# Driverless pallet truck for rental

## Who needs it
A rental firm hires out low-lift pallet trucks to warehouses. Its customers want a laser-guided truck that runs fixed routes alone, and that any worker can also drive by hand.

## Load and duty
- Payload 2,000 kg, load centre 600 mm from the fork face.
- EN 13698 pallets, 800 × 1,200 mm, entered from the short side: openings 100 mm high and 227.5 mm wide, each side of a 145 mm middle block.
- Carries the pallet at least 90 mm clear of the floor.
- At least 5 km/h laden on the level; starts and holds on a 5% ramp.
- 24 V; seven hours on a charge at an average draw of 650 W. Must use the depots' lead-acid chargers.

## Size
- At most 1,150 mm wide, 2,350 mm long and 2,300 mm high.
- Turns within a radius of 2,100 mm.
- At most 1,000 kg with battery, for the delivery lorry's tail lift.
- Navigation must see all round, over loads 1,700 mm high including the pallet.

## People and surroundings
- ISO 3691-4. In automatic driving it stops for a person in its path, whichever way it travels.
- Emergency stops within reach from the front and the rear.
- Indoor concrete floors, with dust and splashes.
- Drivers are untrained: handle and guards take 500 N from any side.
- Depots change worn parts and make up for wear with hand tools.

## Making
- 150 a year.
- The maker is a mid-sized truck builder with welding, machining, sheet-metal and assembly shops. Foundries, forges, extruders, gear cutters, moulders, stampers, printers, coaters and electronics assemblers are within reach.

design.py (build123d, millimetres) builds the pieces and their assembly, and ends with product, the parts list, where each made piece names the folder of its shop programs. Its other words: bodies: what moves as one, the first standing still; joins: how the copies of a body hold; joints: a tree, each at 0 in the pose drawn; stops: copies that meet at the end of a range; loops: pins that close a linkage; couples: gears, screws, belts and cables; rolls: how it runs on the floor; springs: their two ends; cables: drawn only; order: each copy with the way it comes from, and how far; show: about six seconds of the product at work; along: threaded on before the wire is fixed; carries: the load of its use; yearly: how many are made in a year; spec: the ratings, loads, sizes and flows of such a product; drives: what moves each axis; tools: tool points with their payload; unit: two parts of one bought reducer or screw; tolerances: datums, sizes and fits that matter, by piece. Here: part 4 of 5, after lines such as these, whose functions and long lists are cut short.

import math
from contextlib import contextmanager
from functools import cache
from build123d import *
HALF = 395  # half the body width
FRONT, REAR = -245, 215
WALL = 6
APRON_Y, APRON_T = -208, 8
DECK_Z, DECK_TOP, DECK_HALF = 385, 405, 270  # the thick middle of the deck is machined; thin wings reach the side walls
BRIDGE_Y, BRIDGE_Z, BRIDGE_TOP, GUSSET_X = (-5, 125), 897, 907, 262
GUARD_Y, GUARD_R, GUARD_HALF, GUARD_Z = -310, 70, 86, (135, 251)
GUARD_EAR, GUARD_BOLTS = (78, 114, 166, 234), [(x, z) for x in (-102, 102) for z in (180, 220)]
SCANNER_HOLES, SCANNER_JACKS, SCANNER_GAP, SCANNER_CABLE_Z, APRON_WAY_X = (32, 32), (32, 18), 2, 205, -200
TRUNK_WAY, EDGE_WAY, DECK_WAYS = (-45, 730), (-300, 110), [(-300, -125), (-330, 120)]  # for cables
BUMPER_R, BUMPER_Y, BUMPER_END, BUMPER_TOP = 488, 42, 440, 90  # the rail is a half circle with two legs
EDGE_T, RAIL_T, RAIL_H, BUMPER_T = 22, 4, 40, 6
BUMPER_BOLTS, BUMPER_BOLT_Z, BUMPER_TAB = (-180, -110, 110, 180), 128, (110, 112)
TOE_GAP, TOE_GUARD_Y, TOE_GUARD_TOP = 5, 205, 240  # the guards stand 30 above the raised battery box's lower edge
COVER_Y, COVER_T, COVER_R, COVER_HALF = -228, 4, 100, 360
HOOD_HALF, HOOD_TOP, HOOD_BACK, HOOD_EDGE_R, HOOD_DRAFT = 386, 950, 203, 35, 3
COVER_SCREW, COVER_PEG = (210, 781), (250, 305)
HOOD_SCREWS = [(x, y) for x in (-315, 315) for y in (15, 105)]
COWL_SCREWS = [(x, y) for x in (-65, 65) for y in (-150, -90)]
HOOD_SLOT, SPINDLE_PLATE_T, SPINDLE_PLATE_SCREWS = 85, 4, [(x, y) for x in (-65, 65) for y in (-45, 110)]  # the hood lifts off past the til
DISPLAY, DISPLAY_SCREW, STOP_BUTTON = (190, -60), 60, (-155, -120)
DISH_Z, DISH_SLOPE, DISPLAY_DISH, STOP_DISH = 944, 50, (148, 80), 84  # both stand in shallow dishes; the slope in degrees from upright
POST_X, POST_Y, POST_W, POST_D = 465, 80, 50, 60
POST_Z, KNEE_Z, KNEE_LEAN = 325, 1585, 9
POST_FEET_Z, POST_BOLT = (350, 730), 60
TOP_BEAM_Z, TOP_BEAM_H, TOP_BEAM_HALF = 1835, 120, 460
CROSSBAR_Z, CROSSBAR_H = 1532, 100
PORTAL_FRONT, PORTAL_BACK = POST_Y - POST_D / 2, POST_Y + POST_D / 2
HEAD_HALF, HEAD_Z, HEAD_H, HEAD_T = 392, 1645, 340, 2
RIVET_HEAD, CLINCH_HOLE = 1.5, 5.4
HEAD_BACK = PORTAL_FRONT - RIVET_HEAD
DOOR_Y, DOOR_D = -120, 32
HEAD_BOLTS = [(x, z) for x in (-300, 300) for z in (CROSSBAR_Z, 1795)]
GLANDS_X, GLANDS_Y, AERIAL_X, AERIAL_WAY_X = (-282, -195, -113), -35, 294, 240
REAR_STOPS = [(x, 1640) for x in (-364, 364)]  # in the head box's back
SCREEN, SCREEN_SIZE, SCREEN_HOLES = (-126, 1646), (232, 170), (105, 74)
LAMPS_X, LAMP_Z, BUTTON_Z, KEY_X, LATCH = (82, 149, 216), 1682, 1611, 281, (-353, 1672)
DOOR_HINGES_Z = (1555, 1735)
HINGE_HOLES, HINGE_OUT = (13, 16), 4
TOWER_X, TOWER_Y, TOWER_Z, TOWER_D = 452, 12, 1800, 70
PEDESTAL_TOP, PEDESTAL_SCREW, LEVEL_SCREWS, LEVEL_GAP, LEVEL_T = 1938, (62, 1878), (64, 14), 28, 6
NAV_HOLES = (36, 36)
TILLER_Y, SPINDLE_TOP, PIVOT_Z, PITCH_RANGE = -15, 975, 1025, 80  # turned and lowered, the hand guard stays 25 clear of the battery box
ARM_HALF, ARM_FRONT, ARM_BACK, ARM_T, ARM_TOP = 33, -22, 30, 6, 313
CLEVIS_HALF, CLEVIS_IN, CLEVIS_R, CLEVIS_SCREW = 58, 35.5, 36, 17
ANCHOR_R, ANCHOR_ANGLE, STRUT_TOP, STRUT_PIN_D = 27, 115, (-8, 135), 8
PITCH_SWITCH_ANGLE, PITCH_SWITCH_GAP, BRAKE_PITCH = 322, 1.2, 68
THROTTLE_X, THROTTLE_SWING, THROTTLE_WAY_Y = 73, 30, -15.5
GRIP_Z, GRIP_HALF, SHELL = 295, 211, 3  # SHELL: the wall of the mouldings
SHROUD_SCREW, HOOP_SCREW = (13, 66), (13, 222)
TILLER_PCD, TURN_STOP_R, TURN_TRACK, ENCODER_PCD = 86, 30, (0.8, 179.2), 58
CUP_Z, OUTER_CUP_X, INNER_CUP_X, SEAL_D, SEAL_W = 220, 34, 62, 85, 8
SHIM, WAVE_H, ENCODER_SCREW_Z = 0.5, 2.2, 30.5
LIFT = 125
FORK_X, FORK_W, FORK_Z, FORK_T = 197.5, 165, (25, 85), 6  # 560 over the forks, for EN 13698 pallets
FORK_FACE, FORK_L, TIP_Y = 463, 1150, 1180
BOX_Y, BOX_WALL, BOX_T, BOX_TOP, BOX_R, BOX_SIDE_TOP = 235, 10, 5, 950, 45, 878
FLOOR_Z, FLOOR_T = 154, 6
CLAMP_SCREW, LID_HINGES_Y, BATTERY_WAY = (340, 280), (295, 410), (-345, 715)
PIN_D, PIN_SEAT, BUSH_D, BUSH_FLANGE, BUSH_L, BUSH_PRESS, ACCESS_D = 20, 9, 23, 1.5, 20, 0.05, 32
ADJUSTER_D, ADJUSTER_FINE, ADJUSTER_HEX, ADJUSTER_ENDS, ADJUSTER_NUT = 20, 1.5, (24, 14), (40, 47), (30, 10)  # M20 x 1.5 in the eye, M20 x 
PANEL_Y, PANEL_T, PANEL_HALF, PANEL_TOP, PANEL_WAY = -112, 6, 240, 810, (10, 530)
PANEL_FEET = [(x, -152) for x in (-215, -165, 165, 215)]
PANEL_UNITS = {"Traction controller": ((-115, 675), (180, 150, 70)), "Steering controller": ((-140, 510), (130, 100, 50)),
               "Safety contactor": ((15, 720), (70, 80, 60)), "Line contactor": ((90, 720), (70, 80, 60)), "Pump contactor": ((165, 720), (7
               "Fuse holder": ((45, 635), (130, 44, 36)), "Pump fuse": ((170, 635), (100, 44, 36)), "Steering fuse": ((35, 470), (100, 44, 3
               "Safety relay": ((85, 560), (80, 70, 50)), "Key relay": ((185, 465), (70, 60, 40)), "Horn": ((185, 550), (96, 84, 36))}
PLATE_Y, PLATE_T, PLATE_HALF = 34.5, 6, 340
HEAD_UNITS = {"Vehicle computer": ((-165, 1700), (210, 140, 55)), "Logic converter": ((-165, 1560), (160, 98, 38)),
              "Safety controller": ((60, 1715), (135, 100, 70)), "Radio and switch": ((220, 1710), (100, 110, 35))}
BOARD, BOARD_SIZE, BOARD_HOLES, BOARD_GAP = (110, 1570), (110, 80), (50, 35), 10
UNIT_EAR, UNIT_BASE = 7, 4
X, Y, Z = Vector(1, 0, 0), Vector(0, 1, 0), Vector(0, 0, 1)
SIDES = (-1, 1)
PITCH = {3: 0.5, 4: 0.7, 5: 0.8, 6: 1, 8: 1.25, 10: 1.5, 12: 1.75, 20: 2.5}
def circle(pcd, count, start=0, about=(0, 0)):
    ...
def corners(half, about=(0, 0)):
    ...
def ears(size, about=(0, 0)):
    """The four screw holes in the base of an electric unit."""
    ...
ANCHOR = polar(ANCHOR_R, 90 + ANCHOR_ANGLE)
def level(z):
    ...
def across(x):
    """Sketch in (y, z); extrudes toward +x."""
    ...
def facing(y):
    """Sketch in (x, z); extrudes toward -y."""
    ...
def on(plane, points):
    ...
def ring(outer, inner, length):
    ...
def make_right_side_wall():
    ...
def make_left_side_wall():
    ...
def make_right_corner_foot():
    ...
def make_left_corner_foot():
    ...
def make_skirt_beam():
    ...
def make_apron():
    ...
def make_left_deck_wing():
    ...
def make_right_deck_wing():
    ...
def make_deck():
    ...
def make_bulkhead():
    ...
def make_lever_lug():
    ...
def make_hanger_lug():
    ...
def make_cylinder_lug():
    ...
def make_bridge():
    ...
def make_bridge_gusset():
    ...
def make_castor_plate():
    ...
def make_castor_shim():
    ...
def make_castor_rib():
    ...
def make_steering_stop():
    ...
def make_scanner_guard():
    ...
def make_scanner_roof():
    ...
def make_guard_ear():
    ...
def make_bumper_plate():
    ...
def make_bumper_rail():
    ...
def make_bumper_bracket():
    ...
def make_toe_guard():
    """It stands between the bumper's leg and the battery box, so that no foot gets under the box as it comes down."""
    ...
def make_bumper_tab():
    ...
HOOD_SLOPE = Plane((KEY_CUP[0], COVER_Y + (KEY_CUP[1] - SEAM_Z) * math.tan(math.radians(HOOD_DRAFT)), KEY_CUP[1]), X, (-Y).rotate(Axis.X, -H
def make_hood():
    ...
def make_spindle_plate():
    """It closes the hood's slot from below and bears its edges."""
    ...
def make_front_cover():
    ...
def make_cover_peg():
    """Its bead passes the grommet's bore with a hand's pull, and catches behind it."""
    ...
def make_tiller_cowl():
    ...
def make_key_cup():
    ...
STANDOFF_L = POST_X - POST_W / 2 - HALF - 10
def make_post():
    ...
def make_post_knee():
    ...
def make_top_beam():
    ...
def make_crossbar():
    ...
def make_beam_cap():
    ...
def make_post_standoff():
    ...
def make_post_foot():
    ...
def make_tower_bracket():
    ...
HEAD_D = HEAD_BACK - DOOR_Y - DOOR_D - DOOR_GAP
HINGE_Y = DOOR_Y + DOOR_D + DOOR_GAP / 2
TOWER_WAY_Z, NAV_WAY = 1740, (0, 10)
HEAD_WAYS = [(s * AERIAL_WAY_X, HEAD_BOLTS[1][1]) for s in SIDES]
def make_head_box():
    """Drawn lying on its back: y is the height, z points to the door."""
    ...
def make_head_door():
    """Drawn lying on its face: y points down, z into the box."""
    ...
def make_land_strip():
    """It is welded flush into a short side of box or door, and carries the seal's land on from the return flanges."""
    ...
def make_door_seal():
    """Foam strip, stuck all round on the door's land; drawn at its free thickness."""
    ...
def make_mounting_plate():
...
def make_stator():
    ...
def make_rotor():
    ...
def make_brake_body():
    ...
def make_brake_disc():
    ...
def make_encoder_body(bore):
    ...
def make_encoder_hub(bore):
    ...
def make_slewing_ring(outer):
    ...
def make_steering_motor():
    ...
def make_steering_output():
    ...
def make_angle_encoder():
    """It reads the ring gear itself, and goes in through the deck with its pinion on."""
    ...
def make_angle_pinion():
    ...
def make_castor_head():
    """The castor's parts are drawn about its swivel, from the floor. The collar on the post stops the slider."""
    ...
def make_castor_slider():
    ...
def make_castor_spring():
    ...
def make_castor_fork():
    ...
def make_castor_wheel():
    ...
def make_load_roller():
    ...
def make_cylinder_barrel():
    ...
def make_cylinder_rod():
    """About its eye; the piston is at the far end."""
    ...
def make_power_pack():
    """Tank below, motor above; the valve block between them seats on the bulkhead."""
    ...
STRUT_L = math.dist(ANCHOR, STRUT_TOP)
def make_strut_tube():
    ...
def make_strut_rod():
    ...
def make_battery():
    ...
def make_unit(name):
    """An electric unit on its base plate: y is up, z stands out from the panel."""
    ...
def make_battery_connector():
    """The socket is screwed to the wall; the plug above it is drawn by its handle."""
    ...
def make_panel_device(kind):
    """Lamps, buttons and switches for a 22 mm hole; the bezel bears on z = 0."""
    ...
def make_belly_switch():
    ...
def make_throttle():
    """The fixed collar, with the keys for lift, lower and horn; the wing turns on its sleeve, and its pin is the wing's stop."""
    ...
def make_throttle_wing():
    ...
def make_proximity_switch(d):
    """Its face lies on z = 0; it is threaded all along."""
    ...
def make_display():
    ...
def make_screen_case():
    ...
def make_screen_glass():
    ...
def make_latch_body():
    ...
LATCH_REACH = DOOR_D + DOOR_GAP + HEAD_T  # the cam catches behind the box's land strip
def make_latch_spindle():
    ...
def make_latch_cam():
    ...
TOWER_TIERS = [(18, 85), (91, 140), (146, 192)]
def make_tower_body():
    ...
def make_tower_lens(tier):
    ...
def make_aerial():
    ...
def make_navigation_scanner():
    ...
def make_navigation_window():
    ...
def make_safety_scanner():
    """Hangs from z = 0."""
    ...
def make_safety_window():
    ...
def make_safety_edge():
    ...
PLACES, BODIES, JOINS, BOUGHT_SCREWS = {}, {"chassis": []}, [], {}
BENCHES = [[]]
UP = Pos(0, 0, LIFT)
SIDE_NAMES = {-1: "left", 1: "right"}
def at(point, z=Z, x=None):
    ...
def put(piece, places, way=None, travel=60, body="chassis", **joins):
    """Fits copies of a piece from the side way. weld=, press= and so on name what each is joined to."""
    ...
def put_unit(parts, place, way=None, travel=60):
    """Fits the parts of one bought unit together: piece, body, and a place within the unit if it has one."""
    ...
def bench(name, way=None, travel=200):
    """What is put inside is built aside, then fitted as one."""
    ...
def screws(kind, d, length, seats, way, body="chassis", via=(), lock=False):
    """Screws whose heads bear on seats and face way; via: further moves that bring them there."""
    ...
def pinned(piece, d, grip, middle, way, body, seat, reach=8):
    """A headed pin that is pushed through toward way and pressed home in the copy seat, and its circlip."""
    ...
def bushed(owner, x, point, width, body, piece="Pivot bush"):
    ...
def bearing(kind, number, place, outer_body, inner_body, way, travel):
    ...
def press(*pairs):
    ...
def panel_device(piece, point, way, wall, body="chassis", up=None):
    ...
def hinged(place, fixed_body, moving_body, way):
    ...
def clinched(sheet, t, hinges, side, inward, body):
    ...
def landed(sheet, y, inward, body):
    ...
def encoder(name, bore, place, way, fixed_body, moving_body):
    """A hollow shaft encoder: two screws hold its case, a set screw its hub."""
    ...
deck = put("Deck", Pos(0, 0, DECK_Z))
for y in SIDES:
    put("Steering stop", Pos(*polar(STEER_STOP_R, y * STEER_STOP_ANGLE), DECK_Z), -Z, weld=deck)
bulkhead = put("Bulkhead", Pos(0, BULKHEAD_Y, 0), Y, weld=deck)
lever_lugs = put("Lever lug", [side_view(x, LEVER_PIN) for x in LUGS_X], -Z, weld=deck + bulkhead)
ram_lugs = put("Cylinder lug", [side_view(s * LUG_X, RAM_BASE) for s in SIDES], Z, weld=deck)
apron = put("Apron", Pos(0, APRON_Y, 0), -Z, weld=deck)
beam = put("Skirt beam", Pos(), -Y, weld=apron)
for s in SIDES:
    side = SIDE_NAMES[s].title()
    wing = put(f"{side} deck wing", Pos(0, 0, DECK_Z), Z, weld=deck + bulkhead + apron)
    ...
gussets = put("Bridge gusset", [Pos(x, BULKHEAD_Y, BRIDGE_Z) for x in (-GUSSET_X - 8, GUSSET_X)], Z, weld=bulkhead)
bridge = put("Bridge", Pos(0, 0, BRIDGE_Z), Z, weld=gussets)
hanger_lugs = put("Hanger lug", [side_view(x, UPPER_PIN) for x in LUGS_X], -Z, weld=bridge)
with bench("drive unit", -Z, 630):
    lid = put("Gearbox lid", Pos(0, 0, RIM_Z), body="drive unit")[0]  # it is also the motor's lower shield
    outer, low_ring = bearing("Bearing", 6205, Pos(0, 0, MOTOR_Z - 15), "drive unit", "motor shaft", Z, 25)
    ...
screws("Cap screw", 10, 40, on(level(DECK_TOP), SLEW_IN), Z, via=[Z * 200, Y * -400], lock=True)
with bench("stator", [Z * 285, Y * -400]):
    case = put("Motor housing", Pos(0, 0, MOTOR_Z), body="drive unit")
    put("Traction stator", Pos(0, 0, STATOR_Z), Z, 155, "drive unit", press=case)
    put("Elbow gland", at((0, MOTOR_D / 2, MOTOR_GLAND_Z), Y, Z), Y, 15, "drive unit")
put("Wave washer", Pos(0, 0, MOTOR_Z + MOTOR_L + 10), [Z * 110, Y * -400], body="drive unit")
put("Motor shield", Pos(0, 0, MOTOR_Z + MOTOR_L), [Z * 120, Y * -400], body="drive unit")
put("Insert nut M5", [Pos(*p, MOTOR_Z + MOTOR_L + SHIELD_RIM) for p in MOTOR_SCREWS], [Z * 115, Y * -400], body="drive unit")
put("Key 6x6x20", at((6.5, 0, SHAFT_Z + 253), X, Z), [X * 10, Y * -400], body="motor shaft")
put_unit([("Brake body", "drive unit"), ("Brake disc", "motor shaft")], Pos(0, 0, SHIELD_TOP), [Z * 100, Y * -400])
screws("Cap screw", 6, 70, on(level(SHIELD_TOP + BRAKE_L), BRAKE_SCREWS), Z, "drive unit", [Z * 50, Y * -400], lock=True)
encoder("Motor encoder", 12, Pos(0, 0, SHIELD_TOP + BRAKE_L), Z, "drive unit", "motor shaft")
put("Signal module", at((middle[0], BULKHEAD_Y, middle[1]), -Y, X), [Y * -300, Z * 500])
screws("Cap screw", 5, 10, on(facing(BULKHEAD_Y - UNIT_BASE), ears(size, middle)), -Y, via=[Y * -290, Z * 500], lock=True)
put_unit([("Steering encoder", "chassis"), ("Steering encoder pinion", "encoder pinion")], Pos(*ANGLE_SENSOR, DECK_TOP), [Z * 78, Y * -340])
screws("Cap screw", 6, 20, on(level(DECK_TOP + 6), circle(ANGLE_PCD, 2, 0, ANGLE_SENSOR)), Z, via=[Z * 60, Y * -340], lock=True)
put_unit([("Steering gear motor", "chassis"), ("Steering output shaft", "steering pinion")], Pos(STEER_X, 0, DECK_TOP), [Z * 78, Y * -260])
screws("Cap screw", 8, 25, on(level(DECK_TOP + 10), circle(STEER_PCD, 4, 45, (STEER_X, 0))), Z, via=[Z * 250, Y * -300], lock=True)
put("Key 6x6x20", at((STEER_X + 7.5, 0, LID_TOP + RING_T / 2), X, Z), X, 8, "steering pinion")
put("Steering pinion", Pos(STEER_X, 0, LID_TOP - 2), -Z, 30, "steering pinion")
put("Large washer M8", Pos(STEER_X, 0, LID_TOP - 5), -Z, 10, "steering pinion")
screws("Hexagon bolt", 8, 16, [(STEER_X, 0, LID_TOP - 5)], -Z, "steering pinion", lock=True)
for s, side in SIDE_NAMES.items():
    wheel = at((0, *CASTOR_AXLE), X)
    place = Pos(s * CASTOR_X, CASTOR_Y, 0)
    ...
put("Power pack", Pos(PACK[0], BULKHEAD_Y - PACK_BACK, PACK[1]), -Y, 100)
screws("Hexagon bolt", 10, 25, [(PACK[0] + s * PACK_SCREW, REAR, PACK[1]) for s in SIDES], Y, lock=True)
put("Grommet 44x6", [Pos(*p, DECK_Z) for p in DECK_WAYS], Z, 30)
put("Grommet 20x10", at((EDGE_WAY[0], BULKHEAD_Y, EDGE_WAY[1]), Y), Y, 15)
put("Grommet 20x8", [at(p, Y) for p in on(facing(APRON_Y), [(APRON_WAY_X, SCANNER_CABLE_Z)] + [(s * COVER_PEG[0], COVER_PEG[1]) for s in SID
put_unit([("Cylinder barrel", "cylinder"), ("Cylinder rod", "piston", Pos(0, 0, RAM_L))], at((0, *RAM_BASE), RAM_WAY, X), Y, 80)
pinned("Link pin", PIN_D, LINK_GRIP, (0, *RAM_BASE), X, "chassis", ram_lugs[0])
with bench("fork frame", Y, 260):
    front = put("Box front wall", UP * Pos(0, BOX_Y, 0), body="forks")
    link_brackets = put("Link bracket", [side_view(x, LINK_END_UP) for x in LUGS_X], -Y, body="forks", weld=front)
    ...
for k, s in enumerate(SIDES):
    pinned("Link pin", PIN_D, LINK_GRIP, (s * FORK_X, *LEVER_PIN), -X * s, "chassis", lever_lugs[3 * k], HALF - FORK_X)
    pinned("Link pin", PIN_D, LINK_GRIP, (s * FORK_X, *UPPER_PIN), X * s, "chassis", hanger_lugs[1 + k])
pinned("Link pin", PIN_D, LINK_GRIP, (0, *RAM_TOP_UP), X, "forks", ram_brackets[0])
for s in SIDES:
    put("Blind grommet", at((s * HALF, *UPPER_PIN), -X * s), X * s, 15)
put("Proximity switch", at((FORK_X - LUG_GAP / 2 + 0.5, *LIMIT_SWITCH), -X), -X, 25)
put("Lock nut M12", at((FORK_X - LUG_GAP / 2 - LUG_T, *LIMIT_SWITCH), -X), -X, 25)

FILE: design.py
# 6. The power panel
put("Power panel", Pos(0, PANEL_Y, DECK_TOP), -Y, 140)
screws("Cap screw", 8, 25, on(level(DECK_TOP + PANEL_T), PANEL_FEET), Z, lock=True)
for unit, (middle, size) in PANEL_UNITS.items():
    put(unit, at((middle[0], PANEL_Y, middle[1]), -Y, X), -Y, 120)
screws("Cap screw", 5, 10, on(facing(PANEL_Y - UNIT_BASE), [p for middle, size in PANEL_UNITS.values() for p in ears(size, middle)]), -Y, lock=True)
COVER_GAP, HOOD_GAP = PANEL_Y - COVER_Y - COVER_T, HOOD_TOP - COVER_T - BRIDGE_TOP
SPINDLE_PLATE_GAP = HOOD_GAP - SPINDLE_PLATE_T
put("Cover standoff", [at((s * COVER_SCREW[0], PANEL_Y, COVER_SCREW[1]), -Y) for s in SIDES], -Y, 15)
put("Grommet 44x6", at((-HALF, *TRUNK_WAY), X), -X, 15)
put("Grommet 44x6", at((PANEL_WAY[0], PANEL_Y, PANEL_WAY[1]), Y), -Y, 15)

# 7. The battery and its lid
put("Battery", UP * Pos(0, (BOX_IN + FORK_FACE - BOX_T) / 2, FLOOR_Z + FLOOR_T), Z, 800, "forks")
put("Battery clamp", [UP * Pos(s * CLAMP_SCREW[0], CLAMP_SCREW[1], BATTERY_TOP) * Rot(0, 0, 90 - 90 * s) for s in SIDES], Z, 170, "forks")
screws("Hexagon bolt", 8, 16, [(s * CLAMP_SCREW[0], CLAMP_SCREW[1], BATTERY_TOP + LIFT + 4) for s in SIDES], Z, "forks", lock=True)
LID_AXIS = (-HALF - HINGE_OUT, LID_HINGES_Y[0], BOX_SIDE_TOP + 0.5 + LIFT)
lid_hinges = [at((LID_AXIS[0], y, LID_AXIS[2]), -Y, -X) for y in LID_HINGES_Y]
with bench("battery lid", Z, 80):
    clinched(put("Battery lid", UP, body="battery lid"), 3, lid_hinges, -1, X, "battery lid")
lid_leaves = [hinged(place, "forks", "battery lid", -X) for place in lid_hinges]

# 8. The tiller's spindle
with bench("tiller bearing", Z, 90):
    case = put("Tiller housing", Pos(0, TILLER_Y, BRIDGE_TOP))[0]
    rings = [bearing("Bearing", 6005, Pos(0, TILLER_Y, BRIDGE_TOP + z), "chassis", "tiller foot", way, 15) for z, way in ((-27, -Z), (43, Z))]
    with bench("tiller spindle", Z, 130):
        spindle = put("Tiller spindle", Pos(0, TILLER_Y, SPINDLE_TOP), body="tiller foot")
        put("Dowel 8x18", Pos(0, TILLER_Y + TURN_STOP_R, SPINDLE_TOP - 18), -Z, 15, "tiller foot", press=spindle)
    press(*[pair for outer, inner in rings for pair in ((outer, case), (inner, spindle[0]))])
    put("Circlip 25", Pos(0, TILLER_Y, SPINDLE_TOP - 96.2), -Z, 40, "tiller foot", snap=spindle)
    encoder("Tiller encoder", 25, at((0, TILLER_Y, BRIDGE_TOP - 27), -Z, X), -Z, "chassis", "tiller foot")
screws("Cap screw", 6, 20, on(level(BRIDGE_TOP + 10), circle(TILLER_PCD, 4, 45, (0, TILLER_Y))), Z, lock=True)
put("Hood standoff", [Pos(*p, BRIDGE_TOP) for p in HOOD_SCREWS], Z, 15)
put("Plate standoff", [Pos(*p, BRIDGE_TOP) for p in SPINDLE_PLATE_SCREWS], Z, 15)
put("Spindle plate", Pos(0, 0, BRIDGE_TOP + SPINDLE_PLATE_GAP), Z, 40)
screws("Button screw", 6, 12, on(level(BRIDGE_TOP + HOOD_GAP), SPINDLE_PLATE_SCREWS), Z)

# 9. The portal, MAG welded, with its scanner and signal towers
with bench("portal", Z, 650):
    bar = put("Crossbar", Pos(0, POST_Y, CROSSBAR_Z))
    knees = []
    for s in SIDES:
        turn = Pos(s * POST_X, POST_Y, 0) * Rot(0, 0, 90 - 90 * s)
        post = put("Post", turn * Pos(0, 0, POST_Z), X * s, weld=bar)
        knees += put("Post knee", turn * Pos(0, 0, KNEE_Z) * Rot(0, -KNEE_LEAN, 0), Z, weld=post)
        for z in POST_FEET_Z:
            standoff = put("Post standoff", turn * Pos(-POST_W / 2 - STANDOFF_L, 0, z), -X * s, weld=post)
            put("Post foot", turn * Pos(HALF - POST_X, 0, z), -X * s, weld=standoff)
    beam = put("Top beam", Pos(0, POST_Y, TOP_BEAM_Z), Z, weld=knees)
    for s in SIDES:
        put("Beam cap", Pos(s * TOP_BEAM_HALF, POST_Y, TOP_BEAM_Z) * Rot(0, 0, 90 - 90 * s), X * s, weld=beam)
    put("Tower bracket", [Pos(s * TOWER_X, TOWER_Y, TOWER_Z) for s in SIDES], -Y, weld=beam)
    for x, z in HEAD_BOLTS:
        put("Rivet nut M8", at((x, PORTAL_FRONT, z), -Y), -Y, 25, crimp=beam if z > HEAD_Z else bar)
    for s in SIDES:
        put("Rivet nut M6", [at((k * PEDESTAL_SCREW[0], POST_Y + s * POST_D / 2, PEDESTAL_SCREW[1]), Y * s) for k in SIDES], Y * s, 25, crimp=beam)
for s in SIDES:
    feet = [(POST_Y + k * POST_BOLT, z) for k in SIDES for z in POST_FEET_Z]
    screws("Hexagon bolt", 12, 35, on(across(s * (HALF + 10)), feet), X * s)
    for seat in on(across(s * (HALF - WALL)), feet):
        put("Insert nut M12", at(seat, -X * s), -X * s, 20)
    tiers = [("Tower body", "chassis")] + [(f"Tower {colour} lens", "chassis", Pos(0, 0, tier[0])) for colour, tier in zip(("green", "amber", "red"), TOWER_TIERS)]
    put_unit(tiers, Pos(s * TOWER_X, TOWER_Y, TOWER_Z), Z, 20)
    put("Lock nut M20", at((s * TOWER_X, TOWER_Y, TOWER_Z - 5), -Z), -Z, 15)
put("Aerial", [Pos(s * AERIAL_X, POST_Y, TOP_BEAM_Z + TOP_BEAM_H / 2) for s in SIDES], Z, 12)
LEVEL_Z, LEVEL_SPOTS = PEDESTAL_TOP + LEVEL_GAP, corners(LEVEL_SCREWS, (0, POST_Y))
with bench("navigation scanner", Z):  # it is levelled by the two nuts that clamp each screw on the pedestal
    put("Levelling plate", Pos(0, POST_Y, LEVEL_Z))
    put_unit([("Navigation scanner", "chassis"), ("Navigation scanner window", "chassis")], Pos(0, POST_Y, LEVEL_Z + LEVEL_T), Z, 10)
    screws("Cap screw", 5, 16, on(level(LEVEL_Z), corners(NAV_HOLES, (0, POST_Y))), -Z, lock=True)
    screws("Hexagon bolt", 6, 50, on(level(LEVEL_Z + LEVEL_T), LEVEL_SPOTS), Z, lock=True)
    put("Nut M6", [at((*p, LEVEL_Z), -Z) for p in LEVEL_SPOTS], -Z, 50)
    put("Nut M6", [Pos(*p, PEDESTAL_TOP) for p in LEVEL_SPOTS], -Z, 25)
    put("Scanner pedestal", Pos(0, POST_Y, PEDESTAL_TOP), -Z, 25)
    put("Nut M6", [at((*p, PEDESTAL_TOP - 4), -Z) for p in LEVEL_SPOTS], -Z, 60)
for s in SIDES:
    screws("Button screw", 6, 25, [(k * PEDESTAL_SCREW[0], POST_Y + s * (POST_D / 2 + RIVET_HEAD + 4), PEDESTAL_SCREW[1]) for k in SIDES], Y * s, lock=True)
for z in (1000, 1250):
    put("Cable tie", Pos(0, 0, z), tie=["Post-1"])
    BENCHES[-1][-1]["in_place"] = "tied"

# 10. The head box and its door
DOOR_AXIS = (HEAD_HALF + HINGE_OUT, HINGE_Y, HEAD_Z)
door_hinges = [Pos(*DOOR_AXIS[:2], z) for z in DOOR_HINGES_Z]
with bench("head box", -Y, 60):
    box = put("Head box", at((0, HEAD_BACK, HEAD_Z), -Y, X))
    landed(box, HEAD_BACK - HEAD_D, Y, "chassis")
    clinched(box, HEAD_T, door_hinges, 1, -X, "chassis")
    put("Cable gland", [at((x, GLANDS_Y, HEAD_Z - HEAD_H / 2), -Z) for x in GLANDS_X], -Z, 15)
    put("Lock nut M25", [Pos(x, GLANDS_Y, HEAD_Z - HEAD_H / 2 + HEAD_T) for x in GLANDS_X], Z, 12)
    put("Grommet 16x2", at((*NAV_WAY, HEAD_Z + HEAD_H / 2), -Z), Z, 12, snap=box)
    for s in SIDES:
        put("Grommet 16x2", at((s * HEAD_HALF, TOWER_Y, TOWER_WAY_Z), -X * s, Z), X * s, 12, snap=box)
    put("Aerial grommet", [at(p, -Y) for p in on(facing(HEAD_BACK), HEAD_WAYS)], Y, 12, snap=box)
    for point in on(facing(HEAD_BACK), REAR_STOPS):
        panel_device("Stop button", point, Y, HEAD_T)
INTO_HEAD = [Z * -9, Y * -150]  # in through the return flanges, then up
put("Plate spacer", [at(p, Y) for p in on(facing(PLATE_Y + PLATE_T), HEAD_BOLTS)], INTO_HEAD)
with bench("control plate", INTO_HEAD):
    put("Mounting plate", at((0, PLATE_Y + PLATE_T, HEAD_Z), -Y, X))
    for unit, (middle, size) in HEAD_UNITS.items():
        put(unit, at((middle[0], PLATE_Y, middle[1]), -Y, X), -Y, 10)
    screws("Cap screw", 4, 10, on(facing(PLATE_Y - UNIT_BASE), [p for middle, size in HEAD_UNITS.values() for p in ears(size, middle)]), -Y)
    put("Board standoff", [at(p, -Y) for p in on(facing(PLATE_Y), corners(BOARD_HOLES, BOARD))], -Y, 10)
    put("Lamp board", at((BOARD[0], PLATE_Y - BOARD_GAP, BOARD[1]), -Y, X), -Y, 10)
    screws("Cap screw", 3, 6, on(facing(PLATE_Y - BOARD_GAP - 1.6), corners(BOARD_HOLES, BOARD)), -Y)
screws("Cap screw", 8, 35, on(facing(PLATE_Y), [(x, z) for x, z in HEAD_BOLTS if z < HEAD_Z]), -Y, via=[Y * -110], lock=True)
screws("Cap screw", 8, 35, on(facing(PLATE_Y), [(x, z) for x, z in HEAD_BOLTS if z > HEAD_Z]), -Y, via=INTO_HEAD, lock=True)
with bench("door", [X * 16, Y * -80]):
    door = put("Head door", at((0, DOOR_Y, HEAD_Z), Y, X), body="door")
    landed(door, DOOR_Y + DOOR_D, -Y, "door")
    clinched(door, HEAD_T, door_hinges, -1, -X, "door")
    put("Door seal", at((0, DOOR_Y + DOOR_D, HEAD_Z), Y, X), Y, 10, "door", glue=door)
    put_unit([("Touch screen", "door"), ("Touch screen glass", "door")], at((SCREEN[0], DOOR_Y, SCREEN[1]), -Y, X), -Y, 40)
    screws("Cap screw", 4, 8, on(facing(DOOR_Y + HEAD_T), corners(SCREEN_HOLES, SCREEN)), Y, "door")
    for x, colour in zip(LAMPS_X, ("Blue", "Green", "Yellow")):
        panel_device(f"{colour} lamp", (x, DOOR_Y, LAMP_Z), -Y, HEAD_T, "door")
        panel_device("Push button", (x, DOOR_Y, BUTTON_Z), -Y, HEAD_T, "door")
    panel_device("Mode key switch", (KEY_X, DOOR_Y, BUTTON_Z), -Y, HEAD_T, "door", X)
    put_unit([("Latch body", "door"), ("Latch spindle", "latch")], at((LATCH[0], DOOR_Y, LATCH[1]), -Y, X), -Y, 60)
    put("Panel nut M22", at((LATCH[0], DOOR_Y + HEAD_T, LATCH[1]), Y), Y, 55, "door")
    put("Latch cam", at((LATCH[0], DOOR_Y, LATCH[1]), -Y, X), Y, 10, "latch")
    screws("Button screw", 5, 12, [(LATCH[0], DOOR_Y + LATCH_REACH + 3, LATCH[1])], Y, "latch", lock=True)
door_leaves = [hinged(place, "chassis", "door", X) for place in door_hinges]

# 11. The tiller
TILLER = Pos(0, TILLER_Y, PIVOT_Z)


def on_tiller(x, y, z):
    return Vector(x, TILLER_Y + y, PIVOT_Z + z)


def sleeved(length, spots):
    """Screws that hold a moulding on the arm's back through steel sleeves."""
    put("Collar sleeve", [at(on_tiller(x, ARM_BACK + 4, z), Y) for x, z in spots], Y, 8, "tiller")
    screws("Button screw", 6, length, [on_tiller(x, ARM_BACK + 5, z) for x, z in spots], Y, "tiller")


clevis = put("Tiller clevis", TILLER, Z, 20, "tiller foot")[0]
screws("Button screw", 6, 16, on(level(SPINDLE_TOP + 7.5), corners((CLEVIS_SCREW, CLEVIS_SCREW), (0, TILLER_Y))), Z, "tiller foot", lock=True)
STRUT_WAY = (on_tiller(0, *STRUT_TOP) - on_tiller(0, *ANCHOR)).normalized()
with bench("tiller arm", -Y, 90):
    arm = put("Tiller arm", TILLER, body="tiller")
    bushed(arm, 0, (TILLER_Y, PIVOT_Z), 2 * ARM_HALF, "tiller", "Tiller bush")
    put_unit([("Gas spring rod", "spring rod"), ("Gas spring tube", "spring tube", Pos(0, 0, STRUT_L) * Rot(180, 0, 0))], at(on_tiller(0, *ANCHOR), STRUT_WAY, X), -Y, 40)
    put("Strut spacer", [at(on_tiller(s * 3.2, *STRUT_TOP), X * s) for s in SIDES], -Y, 30, "tiller")
    pinned("Strut pin", STRUT_PIN_D, 2 * ARM_HALF, on_tiller(0, *STRUT_TOP), X, "tiller", arm[0])
    put("Tiller shroud", TILLER, Z, 275, "tiller")
    sleeved(12, [(s * SHROUD_SCREW[0], SHROUD_SCREW[1]) for s in SIDES])
    with bench("tiller head", Z, 65):
        put("Tiller head", TILLER, body="tiller")
        put("Belly switch", at(on_tiller(0, -4, TILLER_HEAD[-1][0])), Z, 15, "tiller")
        put("Lock nut M16", at(on_tiller(0, -4, TILLER_HEAD[-1][0] - SHELL), -Z), -Z, 15, "tiller")
    bar = put("Grip bar", at(on_tiller(-GRIP_HALF, 0, GRIP_Z), X, -Z), -X, 425, "tiller")
    sleeved(50, [(0, GRIP_Z)])
    for s, side in SIDE_NAMES.items():
        put_unit([("Throttle", "tiller"), ("Throttle wing", f"{side} throttle")], at(on_tiller(s * THROTTLE_X, 0, GRIP_Z), X * s, -Y), X * s, 145)
        put("Set screw M4x8", at(on_tiller(s * (THROTTLE_X + 5.5), 19.02, GRIP_Z), Y), Y, 12, "tiller")
        put("Hand grip", at(on_tiller(s * 100, 0, GRIP_Z), X * s), X * s, 115, "tiller", glue=bar)
    put("Hand guard back", TILLER, Y, 60, "tiller")
    sleeved(12, [(s * HOOP_SCREW[0], HOOP_SCREW[1]) for s in SIDES])
    put("Hand guard front", TILLER, -Y, 40, "tiller")
    put("Tapping screw", [at(on_tiller(x, y + SHELL, z), Y) for x, y, z in HOOP_BOSSES], Y, 90, "tiller")
put("Shim ring 15x21x1.2", [at(on_tiller(s * (ARM_HALF + 1.15), 0, 0), X * s) for s in SIDES], Y, 60, "tiller foot")  # chosen for 0.3 of play a side
pinned("Pitch pin", 15, 2 * CLEVIS_HALF, on_tiller(0, 0, 0), X, "tiller foot", clevis)
put("Strut spacer", [at(on_tiller(s * 3.2, *ANCHOR), X * s) for s in SIDES], Y.rotate(Axis.X, -14), 75, "tiller foot")
pinned("Anchor pin", STRUT_PIN_D, 2 * CLEVIS_HALF, on_tiller(0, *ANCHOR), X, "tiller foot", clevis)
put("Pitch switch", at(on_tiller(ARM_HALF + PITCH_SWITCH_GAP, *PITCH_SWITCH), X), X, 30, "tiller foot")
put("Lock nut M8", at(on_tiller(CLEVIS_HALF, *PITCH_SWITCH), X), X, 15, "tiller foot")

# 12. The hood: for service it is lifted and drawn off forward
with bench("hood", [Z * 172, Y * -480]):
    hood = put("Hood", Pos())
    put("Tiller cowl", Pos(), Z.rotate(Axis.X, 45), 60)
    put("Tapping screw", [at((*p, HOOD_TOP - COVER_T), -Z) for p in COWL_SCREWS], -Z, 20)
    put("Key cup", HOOD_SLOPE.location, HOOD_SLOPE.z_dir, 30, glue=hood)
    panel_device("Key switch", HOOD_SLOPE.from_local_coords((-15, 0, -22)), HOOD_SLOPE.z_dir, 3, up=X)
    panel_device("Stop button", (*STOP_BUTTON, DISH_Z), Z, COVER_T)
    put("Battery display", Pos(*DISPLAY, DISH_Z), Z, 20)
    screws("Cap screw", 4, 12, [(DISPLAY[0] + s * DISPLAY_SCREW, DISPLAY[1], DISH_Z - COVER_T) for s in SIDES], -Z)
put("Collar sleeve", [Pos(*p, HOOD_TOP) for p in HOOD_SCREWS], Z, 8)
screws("Button screw", 6, 16, on(level(HOOD_TOP + 1), HOOD_SCREWS), Z)

# 13. Bumper, safety scanner and front cover: each comes off forward
with bench("bumper", -Y, 700):
    plate = put("Bumper plate", Pos(0, 0, BUMPER_TOP - BUMPER_T))
    RAIL = Pos(0, 0, BUMPER_TOP + 2 - RAIL_H / 2)
    rail = put("Bumper rail", RAIL, -Z, weld=plate)
    put("Bumper bracket", Pos(0, APRON_Y, BUMPER_TOP - 20), Y, 20, weld=plate)
    put("Bumper tab", [Pos(s * HALF, BUMPER_TAB[0], BUMPER_TOP) * Rot(0, 0, 90 - 90 * s) for s in SIDES], Z, weld=plate)
    put("Toe guard", [Pos(s * (HALF + TOE_GAP + BUMPER_T / 2), 0, BUMPER_TOP) for s in SIDES], Z, weld=plate)
    put("Safety edge", RAIL, -Z, 50, glue=rail)
screws("Hexagon bolt", 8, 16, [(x, APRON_Y - 5, BUMPER_BOLT_Z) for x in BUMPER_BOLTS], -Y, lock=True)
for s in SIDES:
    screws("Hexagon bolt", 10, 30, [(s * (HALF + 8), *BUMPER_TAB)], X * s)
    put("Insert nut M10", at((s * (HALF - WALL), *BUMPER_TAB), -X * s), [X * s * -20, Z * -100])
put("Grommet 30x6", at((0, FRONT, SCANNER_CABLE_Z), Y), -Y, 15, snap=["Skirt beam-1"])
with bench("scanner guard", -Y, 60):  # four set screws level the scanner against the four screws that hold it
    guard = put("Scanner guard", Pos(0, GUARD_Y, GUARD_Z[0]))
    put("Scanner roof", Pos(0, GUARD_Y, GUARD_Z[1]), Z, weld=guard)
    put("Guard ear", [Pos(0, FRONT, 0), Pos(0, FRONT - WALL, 0) * Rot(0, 0, 180)], Y, 20, weld=guard)
    put("Set screw M5x8", [Pos(*p, GUARD_Z[1] + 8 - SCANNER_GAP) for p in corners(SCANNER_JACKS, (0, GUARD_Y))], Z, 12)
    put_unit([("Safety scanner", "chassis"), ("Safety scanner window", "chassis")], Pos(0, GUARD_Y, GUARD_Z[1] - SCANNER_GAP), -Z, 130)
    screws("Cap screw", 5, 16, on(level(GUARD_Z[1] + 6), corners(SCANNER_HOLES, (0, GUARD_Y))), Z, lock=True)
screws("Hexagon bolt", 8, 16, on(facing(FRONT - WALL), GUARD_BOLTS), -Y, lock=True)
with bench("front cover", -Y, 60):
    cover = put("Front cover", Pos())
    put("Cover peg", [at((s * COVER_PEG[0], COVER_Y + COVER_T, COVER_PEG[1]), Y) for s in SIDES], Y, 10, glue=cover)
put("Collar sleeve", [at((s * COVER_SCREW[0], COVER_Y, COVER_SCREW[1]), -Y) for s in SIDES], -Y, 8)
screws("Button screw", 6, 16, [(s * COVER_SCREW[0], COVER_Y - 1, COVER_SCREW[1]) for s in SIDES], -Y)


def copies(piece, shape):
    return [place * shape for place in PLACES[piece]]


if __name__ == "__main__":
    assembly = Compound(children=[
        *copies("Deck", make_deck()),  # Deck
        *copies("Left deck wing", make_left_deck_wing()),  # Left deck wing
        *copies("Right deck wing", make_right_deck_wing()),  # Right deck wing
        *copies("Steering stop", make_steering_stop()),  # Steering stop
        *copies("Bulkhead", make_bulkhead()),  # Bulkhead
        *copies("Lever lug", make_lever_lug()),  # Lever lug
        *copies("Cylinder lug", make_cylinder_lug()),  # Cylinder lug
        *copies("Apron", make_apron()),  # Apron

        *copies("Skirt beam", make_skirt_beam()),  # Skirt beam
        *copies("Left side wall", make_left_side_wall()),  # Left side wall
        *copies("Castor rib", make_castor_rib()),  # Castor rib
        *copies("Castor plate", make_castor_plate()),  # Castor plate
        *copies("Left corner foot", make_left_corner_foot()),  # Left corner foot
        *copies("Right side wall", make_right_side_wall()),  # Right side wall
        *copies("Right corner foot", make_right_corner_foot()),  # Right corner foot
        *copies("Bridge gusset", make_bridge_gusset()),  # Bridge gusset
        *copies("Bridge", make_bridge()),  # Bridge
        *copies("Hanger lug", make_hanger_lug()),  # Hanger lug
        *copies("Gearbox lid", make_gearbox_lid()),  # Gearbox lid
        *copies("Bearing 6205 outer ring", make_ball_bearing(6205, True)),  # Bearing 6205 outer ring
        *copies("Bearing 6205 inner ring", make_ball_bearing(6205, False)),  # Bearing 6205 inner ring
        *copies("Large washer M5", ring(15, 5.3, 1)),  # Large washer M5
        *copies("Cap screw M5x10 with thread lock", make_cap_screw(5, 10)),  # Cap screw M5x10 with thread lock
        *copies("Motor housing", make_motor_housing()),  # Motor housing
        *copies("Traction stator", make_stator()),  # Traction stator
        *copies("Motor shaft", make_motor_shaft()),  # Motor shaft
        *copies("Traction rotor", make_rotor()),  # Traction rotor
        *copies("Bearing 6204 outer ring", make_ball_bearing(6204, True)),  # Bearing 6204 outer ring
        *copies("Bearing 6204 inner ring", make_ball_bearing(6204, False)),  # Bearing 6204 inner ring
        *copies("Motor shaft seal", make_shaft_seal(25, 40, 7)),  # Motor shaft seal
        *copies("Wave washer", make_wave_washer()),  # Wave washer
        *copies("Motor shield", make_motor_shield()),  # Motor shield
        *copies("Tie rod with thread lock", make_threaded_rod(5, 190)),  # Tie rod with thread lock
        *copies("Insert nut M5", make_insert_nut(5, 8, 4.7)),  # Insert nut M5
        *copies("Key 5x5x20", make_key(5, 5, 20)),  # Key 5x5x20
        *copies("Motor pinion", make_motor_pinion()),  # Motor pinion
        *copies("Circlip 17", make_circlip(17)),  # Circlip 17
        *copies("Key 6x6x20", make_key(6, 6, 20)),  # Key 6x6x20
        *copies("Brake body", make_brake_body()),  # Brake body
        *copies("Brake disc", make_brake_disc()),  # Brake disc
        *copies("Cap screw M6x70 with thread lock", make_cap_screw(6, 70)),  # Cap screw M6x70 with thread lock
        *copies("Motor encoder", make_encoder_body(12)),  # Motor encoder
        *copies("Motor encoder hub", make_encoder_hub(12)),  # Motor encoder hub
        *copies("Cap screw M4x12 with thread lock", make_cap_screw(4, 12)),  # Cap screw M4x12 with thread lock
        *copies("Set screw M4x8", make_set_screw(4, 8)),  # Set screw M4x8
        *copies("Bevel pinion", make_bevel_pinion()),  # Bevel pinion
        *copies("Taper bearing 30205 cup", make_taper_bearing(30205, True)),  # Taper bearing 30205 cup
        *copies("Taper bearing 30205 cone", make_taper_bearing(30205, False)),  # Taper bearing 30205 cone
        *copies("Layshaft spacer", make_layshaft_spacer()),  # Layshaft spacer
        *copies("Key 8x7x45", make_key(8, 7, 45)),  # Key 8x7x45
        *copies("Helical gear", make_helical_gear()),  # Helical gear
        *copies("Taper bearing 30204 cup", make_taper_bearing(30204, True)),  # Taper bearing 30204 cup
        *copies("Taper bearing 30204 cone", make_taper_bearing(30204, False)),  # Taper bearing 30204 cone
        *copies("Shim ring 20x28x0.5", ring(28, 20.05, SHIM)),  # Shim ring 20x28x0.5
        *copies("Circlip 20", make_circlip(20)),  # Circlip 20
        *copies("Gearbox housing", make_gearbox_housing()),  # Gearbox housing
        *copies("Dowel 6x20", make_dowel(6, 20)),  # Dowel 6x20
        *copies("Shim ring 42x52x0.5", ring(51.8, 42.1, SHIM)),  # Shim ring 42x52x0.5
        *copies("Breather", make_breather()),  # Breather
        *copies("Filler plug", make_filler_plug()),  # Filler plug
        *copies("Cap screw M8x30 with thread lock", make_cap_screw(8, 30)),  # Cap screw M8x30 with thread lock
        *copies("Wheel shaft", make_wheel_shaft()),  # Wheel shaft
        *copies("Wheel shaft seal", make_shaft_seal(60, SEAL_D, SEAL_W)),  # Wheel shaft seal
        *copies("Taper bearing 30208 cup", make_taper_bearing(30208, True)),  # Taper bearing 30208 cup
        *copies("Taper bearing 30208 cone", make_taper_bearing(30208, False)),  # Taper bearing 30208 cone
        *copies("Wheel spacer", make_wheel_spacer()),  # Wheel spacer
        *copies("Taper bearing 30207 cup", make_taper_bearing(30207, True)),  # Taper bearing 30207 cup
        *copies("Taper bearing 30207 cone", make_taper_bearing(30207, False)),  # Taper bearing 30207 cone
        *copies("Shim ring 35x45x0.5", ring(45, 35.1, SHIM)),  # Shim ring 35x45x0.5
        *copies("Key 10x8x40", make_key(10, 8, 40)),  # Key 10x8x40
        *copies("Crown wheel", make_crown_wheel()),  # Crown wheel
        *copies("Shaft nut", make_slotted_nut()),  # Shaft nut
        *copies("Gearbox cover", make_gearbox_cover()),  # Gearbox cover
        *copies("Cover O-ring", make_cover_o_ring()),  # Cover O-ring
        *copies("Sealing ring", ring(15.5, 12.2, 1.5)),  # Sealing ring
        *copies("Drain plug", make_oil_plug()),  # Drain plug
        *copies("Cap screw M6x20 with thread lock", make_cap_screw(6, 20)),  # Cap screw M6x20 with thread lock
        *copies("Ring gear", make_ring_gear()),  # Ring gear
        *copies("Cap screw M10x20 with thread lock", make_cap_screw(10, 20)),  # Cap screw M10x20 with thread lock
        *copies("Slewing bearing outer ring", make_slewing_ring(True)),  # Slewing bearing outer ring
        *copies("Slewing bearing inner ring", make_slewing_ring(False)),  # Slewing bearing inner ring
        *copies("Cap screw M10x40 with thread lock", make_cap_screw(10, 40)),  # Cap screw M10x40 with thread lock
        *copies("Slewing spacer", make_slewing_spacer()),  # Slewing spacer
        *copies("Drive wheel centre", make_wheel_centre()),  # Drive wheel centre
        *copies("Drive tyre", make_drive_tyre()),  # Drive tyre
        *copies("Hexagon bolt M12x25 with thread lock", make_hexagon_bolt(12, 25)),  # Hexagon bolt M12x25 with thread lock
        *copies("Elbow gland", make_elbow_gland()),  # Elbow gland
        *copies("Steering encoder", make_angle_encoder()),  # Steering encoder
        *copies("Steering encoder pinion", make_angle_pinion()),  # Steering encoder pinion
        *copies("Steering gear motor", make_steering_motor()),  # Steering gear motor
        *copies("Steering output shaft", make_steering_output()),  # Steering output shaft
        *copies("Cap screw M8x25 with thread lock", make_cap_screw(8, 25)),  # Cap screw M8x25 with thread lock
        *copies("Steering pinion", make_steering_pinion()),  # Steering pinion
        *copies("Large washer M8", ring(28, 9, 3)),  # Large washer M8
        *copies("Hexagon bolt M8x16 with thread lock", make_hexagon_bolt(8, 16)),  # Hexagon bolt M8x16 with thread lock
        *copies("Castor shim", make_castor_shim()),  # Castor shim
        *copies("Castor head", make_castor_head()),  # Castor head
        *copies("Castor spring", make_castor_spring()),  # Castor spring
        *copies("Castor slider", make_castor_slider()),  # Castor slider
        *copies("Castor fork", make_castor_fork()),  # Castor fork
        *copies("Castor wheel", make_castor_wheel()),  # Castor wheel
        *copies("Hexagon bolt M8x25 with thread lock", make_hexagon_bolt(8, 25)),  # Hexagon bolt M8x25 with thread lock
        *copies("Power pack", make_power_pack()),  # Power pack
        *copies("Hexagon bolt M10x25 with thread lock", make_hexagon_bolt(10, 25)),  # Hexagon bolt M10x25 with thread lock
        *copies("Grommet 20x10", make_grommet(20, BOX_WALL, 14)),  # Grommet 20x10
        *copies("Blind grommet", make_blind_grommet()),  # Blind grommet
        *copies("Grommet 20x6", make_grommet(20, FORK_T, 14)),  # Grommet 20x6
        *copies("Grommet 20x8", make_grommet(20, APRON_T, 14)),  # Grommet 20x8
        *copies("Cylinder barrel", make_cylinder_barrel()),  # Cylinder barrel
        *copies("Cylinder rod", make_cylinder_rod()),  # Cylinder rod
        *copies("Link pin", make_link_pin()),  # Link pin
        *copies("Box front wall", make_box_front_wall()),  # Box front wall
        *copies("Link bracket", make_link_bracket()),  # Link bracket
        *copies("Cylinder bracket", make_cylinder_bracket()),  # Cylinder bracket
        *copies("Box floor", make_box_floor()),  # Box floor
        *copies("Heel plate", make_heel_plate()),  # Heel plate
        *copies("Box shell", make_box_shell()),  # Box shell
        *copies("Battery shelf", make_battery_shelf()),  # Battery shelf
        *copies("Fork blade", make_fork_blade()),  # Fork blade
        *copies("Fork tip", make_fork_tip()),  # Fork tip
        *copies("Cable tube", make_cable_tube()),  # Cable tube
        *copies("Fork tip sensor", make_proximity_switch(18)),  # Fork tip sensor
        *copies("Lock nut M18", make_nut(18, 22, 4)),  # Lock nut M18
        *copies("Push rod", make_push_rod()),  # Push rod
        *copies("Adjusting screw", make_adjusting_screw()),  # Adjusting screw
        *copies("Thin nut M20", make_nut(ADJUSTER_D, *ADJUSTER_NUT)),  # Thin nut M20
        *copies("Thin nut M20x1.5", make_nut(ADJUSTER_D, *ADJUSTER_NUT)),  # Thin nut M20x1.5
        *copies("Rod eye", make_rod_eye()),  # Rod eye
        *copies("Rod pin", make_rod_pin()),  # Rod pin
        *copies("Rod bush", ring(BUSH_D + BUSH_PRESS, PIN_D, BUSH_L)),  # Rod bush
        *copies("Long pivot bush", make_bush(PIN_D, BUSH_D, 30, BUSH_FLANGE, BUSH_L + BUSH_FLANGE)),  # Long pivot bush
        *copies("Lift lever", make_lift_lever()),  # Lift lever
        *copies("Pivot bush", make_bush(PIN_D, BUSH_D, 30, BUSH_FLANGE, 16.5)),  # Pivot bush
        *copies("Roller arm", make_roller_arm()),  # Roller arm
        *copies("Load roller", make_load_roller()),  # Load roller
        *copies("Shim ring 20x28x1.2", ring(28, 20.05, 1.2)),  # Shim ring 20x28x1.2
        *copies("Roller axle", make_roller_axle()),  # Roller axle
        *copies("Spring pin", make_spring_pin()),  # Spring pin
        *copies("Heel pin", make_heel_pin()),  # Heel pin
        *copies("Arm pin", make_arm_pin()),  # Arm pin
        *copies("Upper link", make_upper_link()),  # Upper link
        *copies("Pallet sensor", make_proximity_switch(18)),  # Pallet sensor
        *copies("Battery connector", make_battery_connector()),  # Battery connector
        *copies("Cap screw M6x55 with thread lock", make_cap_screw(6, 55)),  # Cap screw M6x55 with thread lock
        *copies("Grommet 44x10", make_grommet(44, BOX_WALL, 36)),  # Grommet 44x10
        *copies("Proximity switch", make_proximity_switch(12)),  # Proximity switch
        *copies("Lock nut M12", make_nut(12, 17, 4)),  # Lock nut M12
        *copies("Signal module", make_unit("Signal module")),  # Signal module
        *copies("Power panel", make_power_panel()),  # Power panel
        *copies("Traction controller", make_unit("Traction controller")),  # Traction controller
        *copies("Steering controller", make_unit("Steering controller")),  # Steering controller
        *copies("Line contactor", make_unit("Line contactor")),  # Line contactor
        *copies("Safety contactor", make_unit("Safety contactor")),  # Safety contactor
        *copies("Pump contactor", make_unit("Pump contactor")),  # Pump contactor
        *copies("Fuse holder", make_unit("Fuse holder")),  # Fuse holder
        *copies("Steering fuse", make_unit("Steering fuse")),  # Steering fuse
        *copies("Pump fuse", make_unit("Pump fuse")),  # Pump fuse
        *copies("Safety relay", make_unit("Safety relay")),  # Safety relay
        *copies("Key relay", make_unit("Key relay")),  # Key relay
        *copies("Horn", make_unit("Horn")),  # Horn
        *copies("Cover standoff", make_standoff(6, 10, COVER_GAP, 8)),  # Cover standoff
        *copies("Grommet 44x6", make_grommet(44, WALL, 36)),  # Grommet 44x6
        *copies("Battery", make_battery()),  # Battery
        *copies("Battery clamp", make_battery_clamp()),  # Battery clamp
        *copies("Battery lid", make_battery_lid()),  # Battery lid
        *copies("Clinch nut M4", make_clinch_nut()),  # Clinch nut M4
        *copies("Hinge fixed leaf", make_hinge_leaf(False)),  # Hinge fixed leaf
        *copies("Hinge moving leaf", make_hinge_leaf(True)),  # Hinge moving leaf
        *copies("Button screw M4x8 with thread lock", make_button_screw(4, 8)),  # Button screw M4x8 with thread lock
        *copies("Tiller housing", make_tiller_housing()),  # Tiller housing
        *copies("Bearing 6005 outer ring", make_ball_bearing(6005, True)),  # Bearing 6005 outer ring
        *copies("Bearing 6005 inner ring", make_ball_bearing(6005, False)),  # Bearing 6005 inner ring
        *copies("Tiller spindle", make_tiller_spindle()),  # Tiller spindle
        *copies("Dowel 8x18", make_dowel(8, 18)),  # Dowel 8x18
        *copies("Circlip 25", make_circlip(25)),  # Circlip 25
        *copies("Tiller encoder", make_encoder_body(25)),  # Tiller encoder
        *copies("Tiller encoder hub", make_encoder_hub(25)),  # Tiller encoder hub
        *copies("Hood standoff", make_standoff(6, 13, HOOD_GAP, 8)),  # Hood standoff
        *copies("Plate standoff", make_standoff(6, 13, SPINDLE_PLATE_GAP, 8)),  # Plate standoff
        *copies("Spindle plate", make_spindle_plate()),  # Spindle plate
        *copies("Button screw M6x12", make_button_screw(6, 12)),  # Button screw M6x12
        *copies("Crossbar", make_crossbar()),  # Crossbar
        *copies("Post", make_post()),  # Post
        *copies("Post knee", make_post_knee()),  # Post knee
        *copies("Post standoff", make_post_standoff()),  # Post standoff
        *copies("Post foot", make_post_foot()),  # Post foot
        *copies("Top beam", make_top_beam()),  # Top beam
        *copies("Beam cap", make_beam_cap()),  # Beam cap
        *copies("Tower bracket", make_tower_bracket()),  # Tower bracket
        *copies("Rivet nut M8", make_rivet_nut(8)),  # Rivet nut M8
        *copies("Rivet nut M6", make_rivet_nut(6)),  # Rivet nut M6
        *copies("Hexagon bolt M12x35", make_hexagon_bolt(12, 35)),  # Hexagon bolt M12x35
        *copies("Insert nut M12", make_insert_nut(12, 18, 10.8)),  # Insert nut M12
        *copies("Tower body", make_tower_body()),  # Tower body
        *copies("Tower green lens", make_tower_lens(0)),  # Tower green lens
        *copies("Tower amber lens", make_tower_lens(1)),  # Tower amber lens
        *copies("Tower red lens", make_tower_lens(2)),  # Tower red lens
        *copies("Lock nut M20", make_nut(20, 26, 5)),  # Lock nut M20
        *copies("Aerial", make_aerial()),  # Aerial
        *copies("Stop button", make_panel_device("stop")),  # Stop button
        *copies("Levelling plate", make_levelling_plate()),  # Levelling plate
        *copies("Navigation scanner", make_navigation_scanner()),  # Navigation scanner
        *copies("Navigation scanner window", make_navigation_window()),  # Navigation scanner window
        *copies("Cap screw M5x16 with thread lock", make_cap_screw(5, 16)),  # Cap screw M5x16 with thread lock
        *copies("Hexagon bolt M6x50 with thread lock", make_hexagon_bolt(6, 50)),  # Hexagon bolt M6x50 with thread lock
        *copies("Nut M6", make_nut(6, 10, 5.2)),  # Nut M6
        *copies("Scanner pedestal", make_scanner_pedestal()),  # Scanner pedestal
        *copies("Button screw M6x25 with thread lock", make_button_screw(6, 25)),  # Button screw M6x25 with thread lock
        *copies("Cable tie", make_cable_tie()),  # Cable tie
        *copies("Head box", make_head_box()),  # Head box
        *copies("Land strip", make_land_strip()),  # Land strip
        *copies("Cable gland", make_gland()),  # Cable gland
        *copies("Lock nut M25", make_nut(25, 32, 6)),  # Lock nut M25
        *copies("Grommet 16x2", make_grommet(16, HEAD_T, 6, 2)),  # Grommet 16x2
        *copies("Aerial grommet", make_grommet(16, HEAD_T, 3, 2)),  # Aerial grommet
        *copies("Plate spacer", ring(18, 8.4, 6)),  # Plate spacer
        *copies("Mounting plate", make_mounting_plate()),  # Mounting plate
        *copies("Vehicle computer", make_unit("Vehicle computer")),  # Vehicle computer
        *copies("Logic converter", make_unit("Logic converter")),  # Logic converter
        *copies("Safety controller", make_unit("Safety controller")),  # Safety controller
        *copies("Radio and switch", make_unit("Radio and switch")),  # Radio and switch
        *copies("Cap screw M4x10", make_cap_screw(4, 10)),  # Cap screw M4x10
        *copies("Board standoff", make_standoff(3, 5.5, BOARD_GAP, 6)),  # Board standoff
        *copies("Lamp board", make_lamp_board()),  # Lamp board
        *copies("Cap screw M3x6", make_cap_screw(3, 6)),  # Cap screw M3x6
        *copies("Cap screw M8x35 with thread lock", make_cap_screw(8, 35)),  # Cap screw M8x35 with thread lock
        *copies("Head door", make_head_door()),  # Head door
        *copies("Door seal", make_door_seal()),  # Door seal
        *copies("Touch screen", make_screen_case()),  # Touch screen
        *copies("Touch screen glass", make_screen_glass()),  # Touch screen glass
        *copies("Cap screw M4x8", make_cap_screw(4, 8)),  # Cap screw M4x8
        *copies("Blue lamp", make_panel_device("lamp")),  # Blue lamp
        *copies("Panel nut M22", make_nut(22, 27, 4)),  # Panel nut M22
        *copies("Push button", make_panel_device("button")),  # Push button
        *copies("Green lamp", make_panel_device("lamp")),  # Green lamp
        *copies("Yellow lamp", make_panel_device("lamp")),  # Yellow lamp
        *copies("Key switch", make_panel_device("key")),  # Key switch
        *copies("Mode key switch", make_panel_device("key")),  # Mode key switch
        *copies("Latch body", make_latch_body()),  # Latch body
        *copies("Latch spindle", make_latch_spindle()),  # Latch spindle
        *copies("Latch cam", make_latch_cam()),  # Latch cam
        *copies("Button screw M5x12 with thread lock", make_button_screw(5, 12)),  # Button screw M5x12 with thread lock
        *copies("Tiller clevis", make_tiller_clevis()),  # Tiller clevis
        *copies("Button screw M6x16 with thread lock", make_button_screw(6, 16)),  # Button screw M6x16 with thread lock
        *copies("Tiller arm", make_tiller_arm()),  # Tiller arm
        *copies("Tiller bush", make_bush(15, 17, 23, 1, 9)),  # Tiller bush
        *copies("Gas spring rod", make_strut_rod()),  # Gas spring rod
        *copies("Gas spring tube", make_strut_tube()),  # Gas spring tube
        *copies("Strut spacer", make_strut_spacer()),  # Strut spacer
        *copies("Strut pin", make_strut_pin()),  # Strut pin
        *copies("Circlip 8", make_circlip(8)),  # Circlip 8
        *copies("Tiller shroud", make_tiller_shroud()),  # Tiller shroud
        *copies("Collar sleeve", make_bush(6.4, 9, 16, 1, 5)),  # Collar sleeve
        *copies("Tiller head", make_tiller_head()),  # Tiller head
        *copies("Belly switch", make_belly_switch()),  # Belly switch
        *copies("Lock nut M16", make_nut(16, 20, 4)),  # Lock nut M16
        *copies("Grip bar", make_grip_bar()),  # Grip bar
        *copies("Button screw M6x50", make_button_screw(6, 50)),  # Button screw M6x50
        *copies("Throttle", make_throttle()),  # Throttle
        *copies("Throttle wing", make_throttle_wing()),  # Throttle wing
        *copies("Hand grip", ring(31, 22, 90)),  # Hand grip
        *copies("Hand guard back", make_hand_guard_back()),  # Hand guard back
        *copies("Hand guard front", make_hand_guard_front()),  # Hand guard front
        *copies("Tapping screw", make_tapping_screw()),  # Tapping screw
        *copies("Shim ring 15x21x1.2", ring(21, 15.05, 1.2)),  # Shim ring 15x21x1.2
        *copies("Pitch pin", make_pitch_pin()),  # Pitch pin
        *copies("Circlip 15", make_circlip(15)),  # Circlip 15
        *copies("Anchor pin", make_anchor_pin()),  # Anchor pin
        *copies("Pitch switch", make_proximity_switch(8)),  # Pitch switch
        *copies("Lock nut M8", make_nut(8, 13, 4)),  # Lock nut M8
        *copies("Hood", make_hood()),  # Hood
        *copies("Tiller cowl", make_tiller_cowl()),  # Tiller cowl
        *copies("Key cup", make_key_cup()),  # Key cup
        *copies("Battery display", make_display()),  # Battery display
        *copies("Cap screw M4x12", make_cap_screw(4, 12)),  # Cap screw M4x12
        *copies("Button screw M6x16", make_button_screw(6, 16)),  # Button screw M6x16
        *copies("Grommet 30x6", make_grommet(30, WALL, 24)),  # Grommet 30x6
        *copies("Scanner guard", make_scanner_guard()),  # Scanner guard
        *copies("Scanner roof", make_scanner_roof()),  # Scanner roof
        *copies("Guard ear", make_guard_ear()),  # Guard ear
        *copies("Set screw M5x8", make_set_screw(5, 8)),  # Set screw M5x8
        *copies("Safety scanner", make_safety_scanner()),  # Safety scanner
        *copies("Safety scanner window", make_safety_window()),  # Safety scanner window
        *copies("Bumper plate", make_bumper_plate()),  # Bumper plate
        *copies("Bumper rail", make_bumper_rail()),  # Bumper rail
        *copies("Bumper bracket", make_bumper_bracket()),  # Bumper bracket
        *copies("Bumper tab", make_bumper_tab()),  # Bumper tab
        *copies("Toe guard", make_toe_guard()),  # Toe guard
        *copies("Safety edge", make_safety_edge()),  # Safety edge
        *copies("Hexagon bolt M10x30", make_hexagon_bolt(10, 30)),  # Hexagon bolt M10x30
        *copies("Insert nut M10", make_insert_nut(10, 16, 8.4)),  # Insert nut M10
        *copies("Front cover", make_front_cover()),  # Front cover
        *copies("Cover peg", make_cover_peg()),  # Cover peg
    ])


# ---------------------------------------------------------------- the product

RED, BLACK, COVER_BLACK = "#b02a1e paint", "#17181a paint", "#202124 plastic"
S235, S355 = "mild steel S235", "structural steel S355"


def made(material, finish, *names):
    return {name: {"folder": name.lower().replace(" ", "_"), "material": material, "finish": finish} for name in names}


def bought(what, material, finish, parts, **more):
    """parts: each piece of the unit with its grams, or with its grams and threads."""
    entries = {}
    for name, data in parts.items():
        grams, threads = data if isinstance(data, tuple) else (data, None)
        entries[name] = {"bought": what, "material": material, "finish": finish, "grams": grams, **({"threads": threads} if threads else {}), **more}
    return entries


def female(d, spots, z0, z1, pitch=None):
    return [{"male": False, "d": d, "pitch": pitch or PITCH[d], "from": [*p, z0], "to": [*p, z1]} for p in spots]


def male(d, z0, z1, pitch=None):
    return [{"male": True, "d": d, "pitch": pitch or PITCH[d], "from": [0, 0, z0], "to": [0, 0, z1]}]


def hub_thread(bore):
    return [{"male": False, "d": 4, "pitch": 0.7, "from": [0, bore / 2 + 8, ENCODER_SCREW_Z], "to": [0, bore / 2, ENCODER_SCREW_Z]}]
